We supply vacuum grippers for robots that pick small glass and glazed pieces from trays. We need a small flat suction cup for them, sold with the gripper and as a wearing spare.

1. One cup lifts 0.24 kg straight up from clean, dry glass at 60 kPa below atmosphere, with a safety factor of two.
2. While gripping dry work at that vacuum, it resists 1 N along the face of the work.
3. It grips faces up to 4 degrees out of square with the tool, and seats with a press of no more than 2 N.
4. Once gripped, the piece sits steady at a repeatable height and doesn't swing.
5. The clear, smooth patch on our smallest pieces is 14 mm across.
6. The cup stands no more than 16 mm off its fitting, works at 18 mm between centres, and weighs no more than 2 g.
7. It mounts on our existing G1/8 male fitting: hexagon 14 mm across flats, bore 3.5 mm. From the hexagon stands a spigot 7 mm in diameter and 5 mm long. Its barb is 8.3 mm in diameter, with a square back 2.5 mm from the hexagon, and ramps down towards the free end.
8. An operator changes it by hand, without tools or glue. It seals on the fitting and stays on under a straight pull of 14 N.
9. The air line has a 2.5 mm bore. The cup shouldn't be narrower.
10. Pieces arrive at up to 120 °C. The cup leaves no mark or colour on them. Nothing we lift is painted or bonded afterwards.
11. Volume is 50,000 a year.

The designer's answer:

I start with the lift, because it sets the lip. A mass of 0.24 kg weighs 2.35 N, so a factor of two asks for 4.7 N. At 60 kPa that takes 4.7 / 0.06 = 78 mm², a circle of 10 mm. A 10 mm lip would do only if it stayed put, but a rubber lip draws inward under load and loses area. The other limit is the 14 mm patch, and the lip grows as it flattens. A 14 mm lip of the shape I have in mind would flatten to nearly 15 mm. I take 12 mm. Its whole circle pulls 6.8 N, which leaves about 30% for drawing in, and it can't spread beyond about 13 mm.

**Bellows, plain lip or neck**

The face may be 4 degrees out of square, which is 0.8 mm across the lip. A bellows would follow it easily. Within the 16 mm height there would be about 6 mm left for folds, after the fitting, some solid rubber above it and the lip. But those folds would close when the vacuum comes on, moving the piece, and would let it swing. That fails the need for a steady piece.

A lip set straight on a solid base is the steadiest. It might seal on the slanted face, but the piece would then touch the stop at one edge only.

I put a short neck between base and lip. The lip is a shallow cone, 1.7 mm deep, round a flat floor. The rim touches first, the vacuum rolls the cone flat, and the work comes to rest on the floor 12.8 mm above the hexagon. The neck turns the whole head to the work.

The neck is 6.3 mm in diameter with a 3.2 mm hole, and 1.8 mm long between its corners. I design it for 5 degrees. For 60 Shore A silicone I take a shear modulus of 1.05 MPa, so a Young's modulus of 3.15 MPa. The neck's second moment of area is 72 mm⁴, and the bending moment is 3.15 × 72 × 0.087 / 1.8 = 11 N mm. Suction of 4.7 N acting about the floor's edge, 2.85 mm from the axis, gives 13 N mm. An 8 mm neck would need about 30 N mm and wouldn't follow. The blends at the neck's ends, 0.8 mm below and 0.5 mm above, stiffen it somewhat, so this margin needs a test. They stay because both corners carry the whole load and silicone tears from sharp ones.

Sideways, 1 N on the floor acts 1.9 mm above mid-neck. That is 1.9 N mm, which tilts the head by less than a degree.

**A lip that is thin at the edge and stiff at the root**

The rim has a 0.25 mm land and a 0.35 mm outer edge, so it yields to the work at a light touch. The root is about 0.9 mm thick, because that is where the lip resists drawing inward. Bending stiffness goes with the cube of thickness, so half the root would leave an eighth of the stiffness. My estimate for letting go at 60 kPa is 4.7 N on clean, dry glass and 4.3 N on slippery work. It is worked for a neck with a 2.8 mm hole, and the 3.2 mm hole may lower it.

**Holding the fitting without an insert**

A steel band bonded into the rubber round the socket would make it firm. It has to leave room for the barb, and at 10 mm bore, 12 mm outside and 5 mm long it adds 1.4 g and displaces only 0.2 g of rubber, which takes the cup to about 2.9 g. The barb can hold rubber directly, so I make the cup in one piece.

The mouth is 6.3 mm across and stretches 11% on the 7 mm spigot. With a 15 mm base round it, the sealing pressure is about 2 × 1.05 × 0.11 × (1 − 6.3²/15²) = 0.19 MPa, three times the vacuum. A mouth moulded 0.2 mm too wide still gives about 0.13 MPa. A 0.5 mm chamfer opens the mouth to 7.3 mm, so the spigot's end finds its way in. The barb stretches the mouth by 32% as it passes.

The collar is 2.3 mm long, against 2.5 mm from the hexagon to the barb's back. Moulding holds 0.2 mm either way, so the longest collar still drops in. The 0.5 mm radius in the chamber's corner uses up the gap at the barb's outer edge, and the rubber gives there. The chamber is 8.5 mm across, and its roof stands 0.5 mm clear of the spigot's end.

The 0.5 mm radius at the foot leaves a flat 14 mm across, which matches the hexagon. When the cup is pressed on the work, this face bears on the metal. Above the 8.5 mm high base, a conical shoulder runs in to the neck.

**Strength at 14 N**

The neck has 23 mm² of rubber, so it sees 14 / 23 = 0.61 MPa. The lip's root, sheared round the neck, has about 21 mm² and sees about 0.67 MPa. Silicone of this kind tears at around 7 MPa. The barb's back is the harder place: a ring from 7 to 8.3 mm is 15.6 mm², so the collar bears at least 0.9 MPa there, and more until its rounded edge has squashed flat. It won't tear, but it will squash, and slipping off is the failure to test for.

**Rubber and mould**

Polyurethane wears better but softens below 120 °C. Nitrile hardens with heat, and its usual black filler can mark glass. Unpigmented silicone takes the heat and has no colour to give. It can leave traces of silicone. Nothing is painted or bonded afterwards, so only a trace that shows would break the brief. The price of silicone is a lip that nicks more easily.

For 50,000 a year I choose compression moulding in a heated steel tool of several cavities. Liquid silicone injection would also make the shape, but wants a cold-runner tool and dosing equipment that this volume doesn't need.

The base and lip are both wider than the neck, so the outside is formed by two halves that draw apart sideways. A lip core lifts off the top, and a socket core stands below. The pin for the air hole stands on the socket core and slides into a bore in the lip core, so no skin can close the hole. The parting lines fall at the foot, at the rim's outer edge and at the hole's edge in the floor. The side seams run down the outside and cross neither the sealing cone nor the socket. The collar strips off its core at 8.5 / 6.3, a 35% stretch, and its inner edge has a 0.3 mm radius so that it doesn't tear. Walls need no draft in so soft a rubber.

After moulding, the flash comes off without a knife near the neck, and the cup is post-cured and washed. A plug gauge proves each hole. To fit it, the operator wets the barb, pushes the cup on until it snaps home, and checks that it lies evenly on the hexagon. A worn cup pulls off by hand.

**Check against the brief**

- Lift of 0.24 kg: to be tested. The estimate, for a 2.8 mm hole, gives a factor of 2.0 with nothing to spare, so the 3.2 mm hole may bring it below two. If it does, the lip's root must be thickened. On slippery work it falls to 1.8, and a user who wants two there should stop at 0.21 kg.
- 1 N along the face: to be tested. At a friction of 0.6 I expect about 2.8 N before slip with no weight hanging from the cup. With 0.24 kg hanging, only about 2.3 N still presses the work to the cup, and it slips at about 1.4 N. With a factor of three, a piece held by friction alone should weigh no more than 0.09 kg.
- 4 degrees and 2 N to seat: to be tested. I estimate under 1 N to press the lip in by 1 mm.
- Steady at a repeatable height: to be tested. The floor is plain, with no channels, so the test must also show that air leaking under the lip still reaches the hole.
- 14 mm patch: met, at 13.2 mm flattened when the lip is moulded 0.2 mm wide. The cup must land within 0.4 mm of centre, and the buyer has still to confirm that the robot and trays allow it.
- Height: met, 14.5 mm against 16 mm. Spacing: met, with about 2.7 mm between bases at 18 mm centres, since the spigot swells each from 15 to about 15.3 mm. Mass: met, 1.5 cm³ × 1.15 = 1.7 g against 2 g.
- Fit on the G1/8 fitting: met on nominal sizes, with a 2.3 mm collar in 2.5 mm, an 8.5 mm chamber round the 8.3 mm barb and the roof at 5.5 mm over a 5 mm spigot. Moulding can use up the first two gaps, so the fitting's own tolerances must be had from the buyer and added in.
- Hand fitting, seal and 14 N pull: to be tested. I estimate about 8 N to push it on and 25 N to pull it off a wet barb, or 19 N with a wide mouth and softer rubber.
- Air bore: 3.2 mm when free, to be tested under load. A 2.8 mm hole would miss slightly at the point of letting go, where I expect it to close to about 2.45 mm. The 3.2 mm hole, when moulded 0.2 mm narrow, would close by the same proportion to 3.0 × 2.45 / 2.8 = 2.6 mm. That is close, and the thinner neck wall lets it close by more and may cost some lift, where there is nothing to spare, so the bore under load and the lift must both be worked out for this hole before release, and tested.
- 120 °C and no marks: to be tested on hot glass. If a trace shows, the post-cure must be lengthened.
- 50,000 a year: to be tested on the cure time. At five minutes a cycle, eight cavities would need about 520 hours a year.

design.py (build123d, millimetres) builds the pieces and their assembly, and ends with product, the parts list, where each made piece names the folder of its shop programs. Its other words: bodies: what moves as one, the first standing still; order: each copy with the way it comes from, and how far; show: about six seconds of the product at work; part_of: the larger machine; limbs: a latch, tab or flap that bends as part of its piece; yearly: how many are made in a year; spec: the ratings, loads, sizes and flows of such a product; tools: tool points with their payload.

FILE: design.py
"""Flat silicone vacuum cup for a robot's gripper, standing on its mounting face with the lip upward."""
from build123d import *


HEIGHT = 14.5

# Base and shoulder: the stiff wall round the fitting
BASE_D = 15
BASE_H = 8.5
FOOT_R = 0.5
SHOULDER_RISE = 1.5
SHOULDER_R = 1

# Neck: the flexure that lets the lip follow a slanted face
NECK_D = 6.3
NECK_L = 1.8  # leaves the lip 0.9 thick at its root, against drawing inward under load
NECK_FOOT_R = 0.8
NECK_TOP_R = 0.5
NECK_TILT = 5  # degrees each way

# Lip: a thin cone that seals on the work, round a flat floor that stops it
LIP_D = 12
RIM_T = 0.35
RIM_LAND = 0.25
CONE_DEPTH = 1.7
FLOOR_D = 6
FLOOR_R = 0.5
HOLE_D = 3.2  # closes under load, and must stay wider than the air line

# The gripper's fitting, sold apart: the stock G1/8 male cup fitting of 20 mm flat cups, with a 14 hexagon and a 3.5 bore
SPIGOT_D = 7
SPIGOT_L = 5  # from the hexagon
BARB_D = 8.3
BARB_Z = 2.5  # from the hexagon to the barb's square back

# Socket: snaps over that fitting's barb, and the mounting face lies on its hexagon; moulded to +-0.2
MOUTH_D = SPIGOT_D - 0.7  # seals by its stretch of 11% on the spigot
COLLAR_L = BARB_Z - 0.2  # the longest collar still drops in behind the barb
COLLAR_R = 0.3  # lets the collar strip off its core without tearing
LEAD_IN = 0.5  # opens the mouth wider than the spigot's end
CHAMBER_D = BARB_D + 0.2
ROOF_Z = SPIGOT_L + 0.5  # clear of the spigot's end
SOCKET_R = 0.5

# Rating, an estimate for a 2.8 hole, which the wider one may lower: at 60 kPa of vacuum the lip lets go of clean, dry glass at 4.7 N, and of slippery work at 4.3 N
VACUUM_BAR = 0.6
PAYLOAD_KG = 0.24  # a straight lift with half of the 4.7 N
PULL_N = 14  # twice the suction on the whole lip
SIDE_N = 1  # along the face of the work
AIR_BORE = 2.5  # of the gripper's tube

NECK_Z = BASE_H + SHOULDER_RISE
ROOT_Z = NECK_Z + NECK_L
RIM_Z = HEIGHT - RIM_T
FLOOR_Z = HEIGHT - CONE_DEPTH
FLEX_Z = NECK_Z + NECK_L / 2


def ring(part, d, z):
    """The round edge of diameter d at height z."""
    return part.edges().filter_by(GeomType.CIRCLE).filter_by(lambda e: abs(2 * e.radius - d) + abs(e.arc_center.Z - z) < 0.01)


def make_cup():
    with BuildPart() as cup:
        # Base, shoulder, neck and the back of the lip
        with BuildSketch(Plane.XZ):
            Polygon((0, 0), (BASE_D / 2, 0), (BASE_D / 2, BASE_H), (NECK_D / 2, NECK_Z), (NECK_D / 2, ROOT_Z),
                    (LIP_D / 2, RIM_Z), (LIP_D / 2, HEIGHT), (0, HEIGHT), align=None)
        revolve(axis=Axis.Z)
        fillet(ring(cup, BASE_D, 0), FOOT_R)
        fillet(ring(cup, BASE_D, BASE_H), SHOULDER_R)
        fillet(ring(cup, NECK_D, NECK_Z), NECK_FOOT_R)
        fillet(ring(cup, NECK_D, ROOT_Z), NECK_TOP_R)

        # Sealing cone and floor
        with BuildSketch(Plane.XZ):
            Polygon((0, FLOOR_Z), (FLOOR_D / 2, FLOOR_Z), (LIP_D / 2 - RIM_LAND, HEIGHT), (0, HEIGHT), align=None)
        revolve(axis=Axis.Z, mode=Mode.SUBTRACT)
        fillet(ring(cup, FLOOR_D, FLOOR_Z), FLOOR_R)

        # Socket: the collar seals on the fitting's spigot, the chamber traps its barb
        with BuildSketch(Plane.XZ):
            Polygon((0, 0), (MOUTH_D / 2, 0), (MOUTH_D / 2, COLLAR_L), (CHAMBER_D / 2, COLLAR_L),
                    (CHAMBER_D / 2, ROOF_Z), (0, ROOF_Z), align=None)
        revolve(axis=Axis.Z, mode=Mode.SUBTRACT)
        fillet(ring(cup, CHAMBER_D, COLLAR_L) + ring(cup, CHAMBER_D, ROOF_Z), SOCKET_R)
        fillet(ring(cup, MOUTH_D, COLLAR_L), COLLAR_R)
        chamfer(ring(cup, MOUTH_D, 0), LEAD_IN)

        # Vacuum hole from the floor to the chamber
        with Locations((0, 0, FLOOR_Z)):
            Hole(HOLE_D / 2, FLOOR_Z - ROOF_Z)
    return cup.part


if __name__ == "__main__":
    cup = make_cup()
    assembly = Compound(children=[
        Location((0, 0, 0)) * cup,  # Cup-1
    ])

product = {
    "name": "Flat silicone vacuum cup, 12 mm",
    "yearly": 50000,
    "part_of": "vacuum gripper of a robot",
    "pieces": {"Cup": {"folder": "cup", "material": "silicone", "finish": "#f3e0d6 frosted clear silicone"}},
    "bodies": {"cup": ["Cup-1"]},
    # The neck bends over its whole length, and alike about X and Y
    "limbs": [{"name": "neck tilt", "of": "Cup-1", "box": [[-BASE_D / 2, -BASE_D / 2, FLEX_Z], [BASE_D / 2, BASE_D / 2, HEIGHT + 1]],
               "at": [0, 0, FLEX_Z], "axis": [0, 1, 0], "range": [-NECK_TILT, NECK_TILT]}],
    "tools": [{"on": "Cup-1", "at": [0, 0, HEIGHT], "payload_kg": PAYLOAD_KG}],
    "order": [{"put": ["Cup-1"]}],
    "show": [{"move": {"neck tilt": angle}, "seconds": 1.5} for angle in (NECK_TILT, 0, -NECK_TILT, 0)],
    "spec": {
        "size": [BASE_D, BASE_D, HEIGHT],
        "grams": 1.7,
        "loads": [{"on": "Cup-1", "newtons": newtons, "way": way, "at": [FLOOR_D / 2, 0, FLOOR_Z]}
                  for newtons, way in ((PULL_N, [0, 0, 1]), (SIDE_N, [1, 0, 0]))],
        "flows": [{"of": "air", "bar": -VACUUM_BAR, "in": [0, 0, ROOT_Z], "out": [0, 0, LEAD_IN], "bore": AIR_BORE}],
    },
}
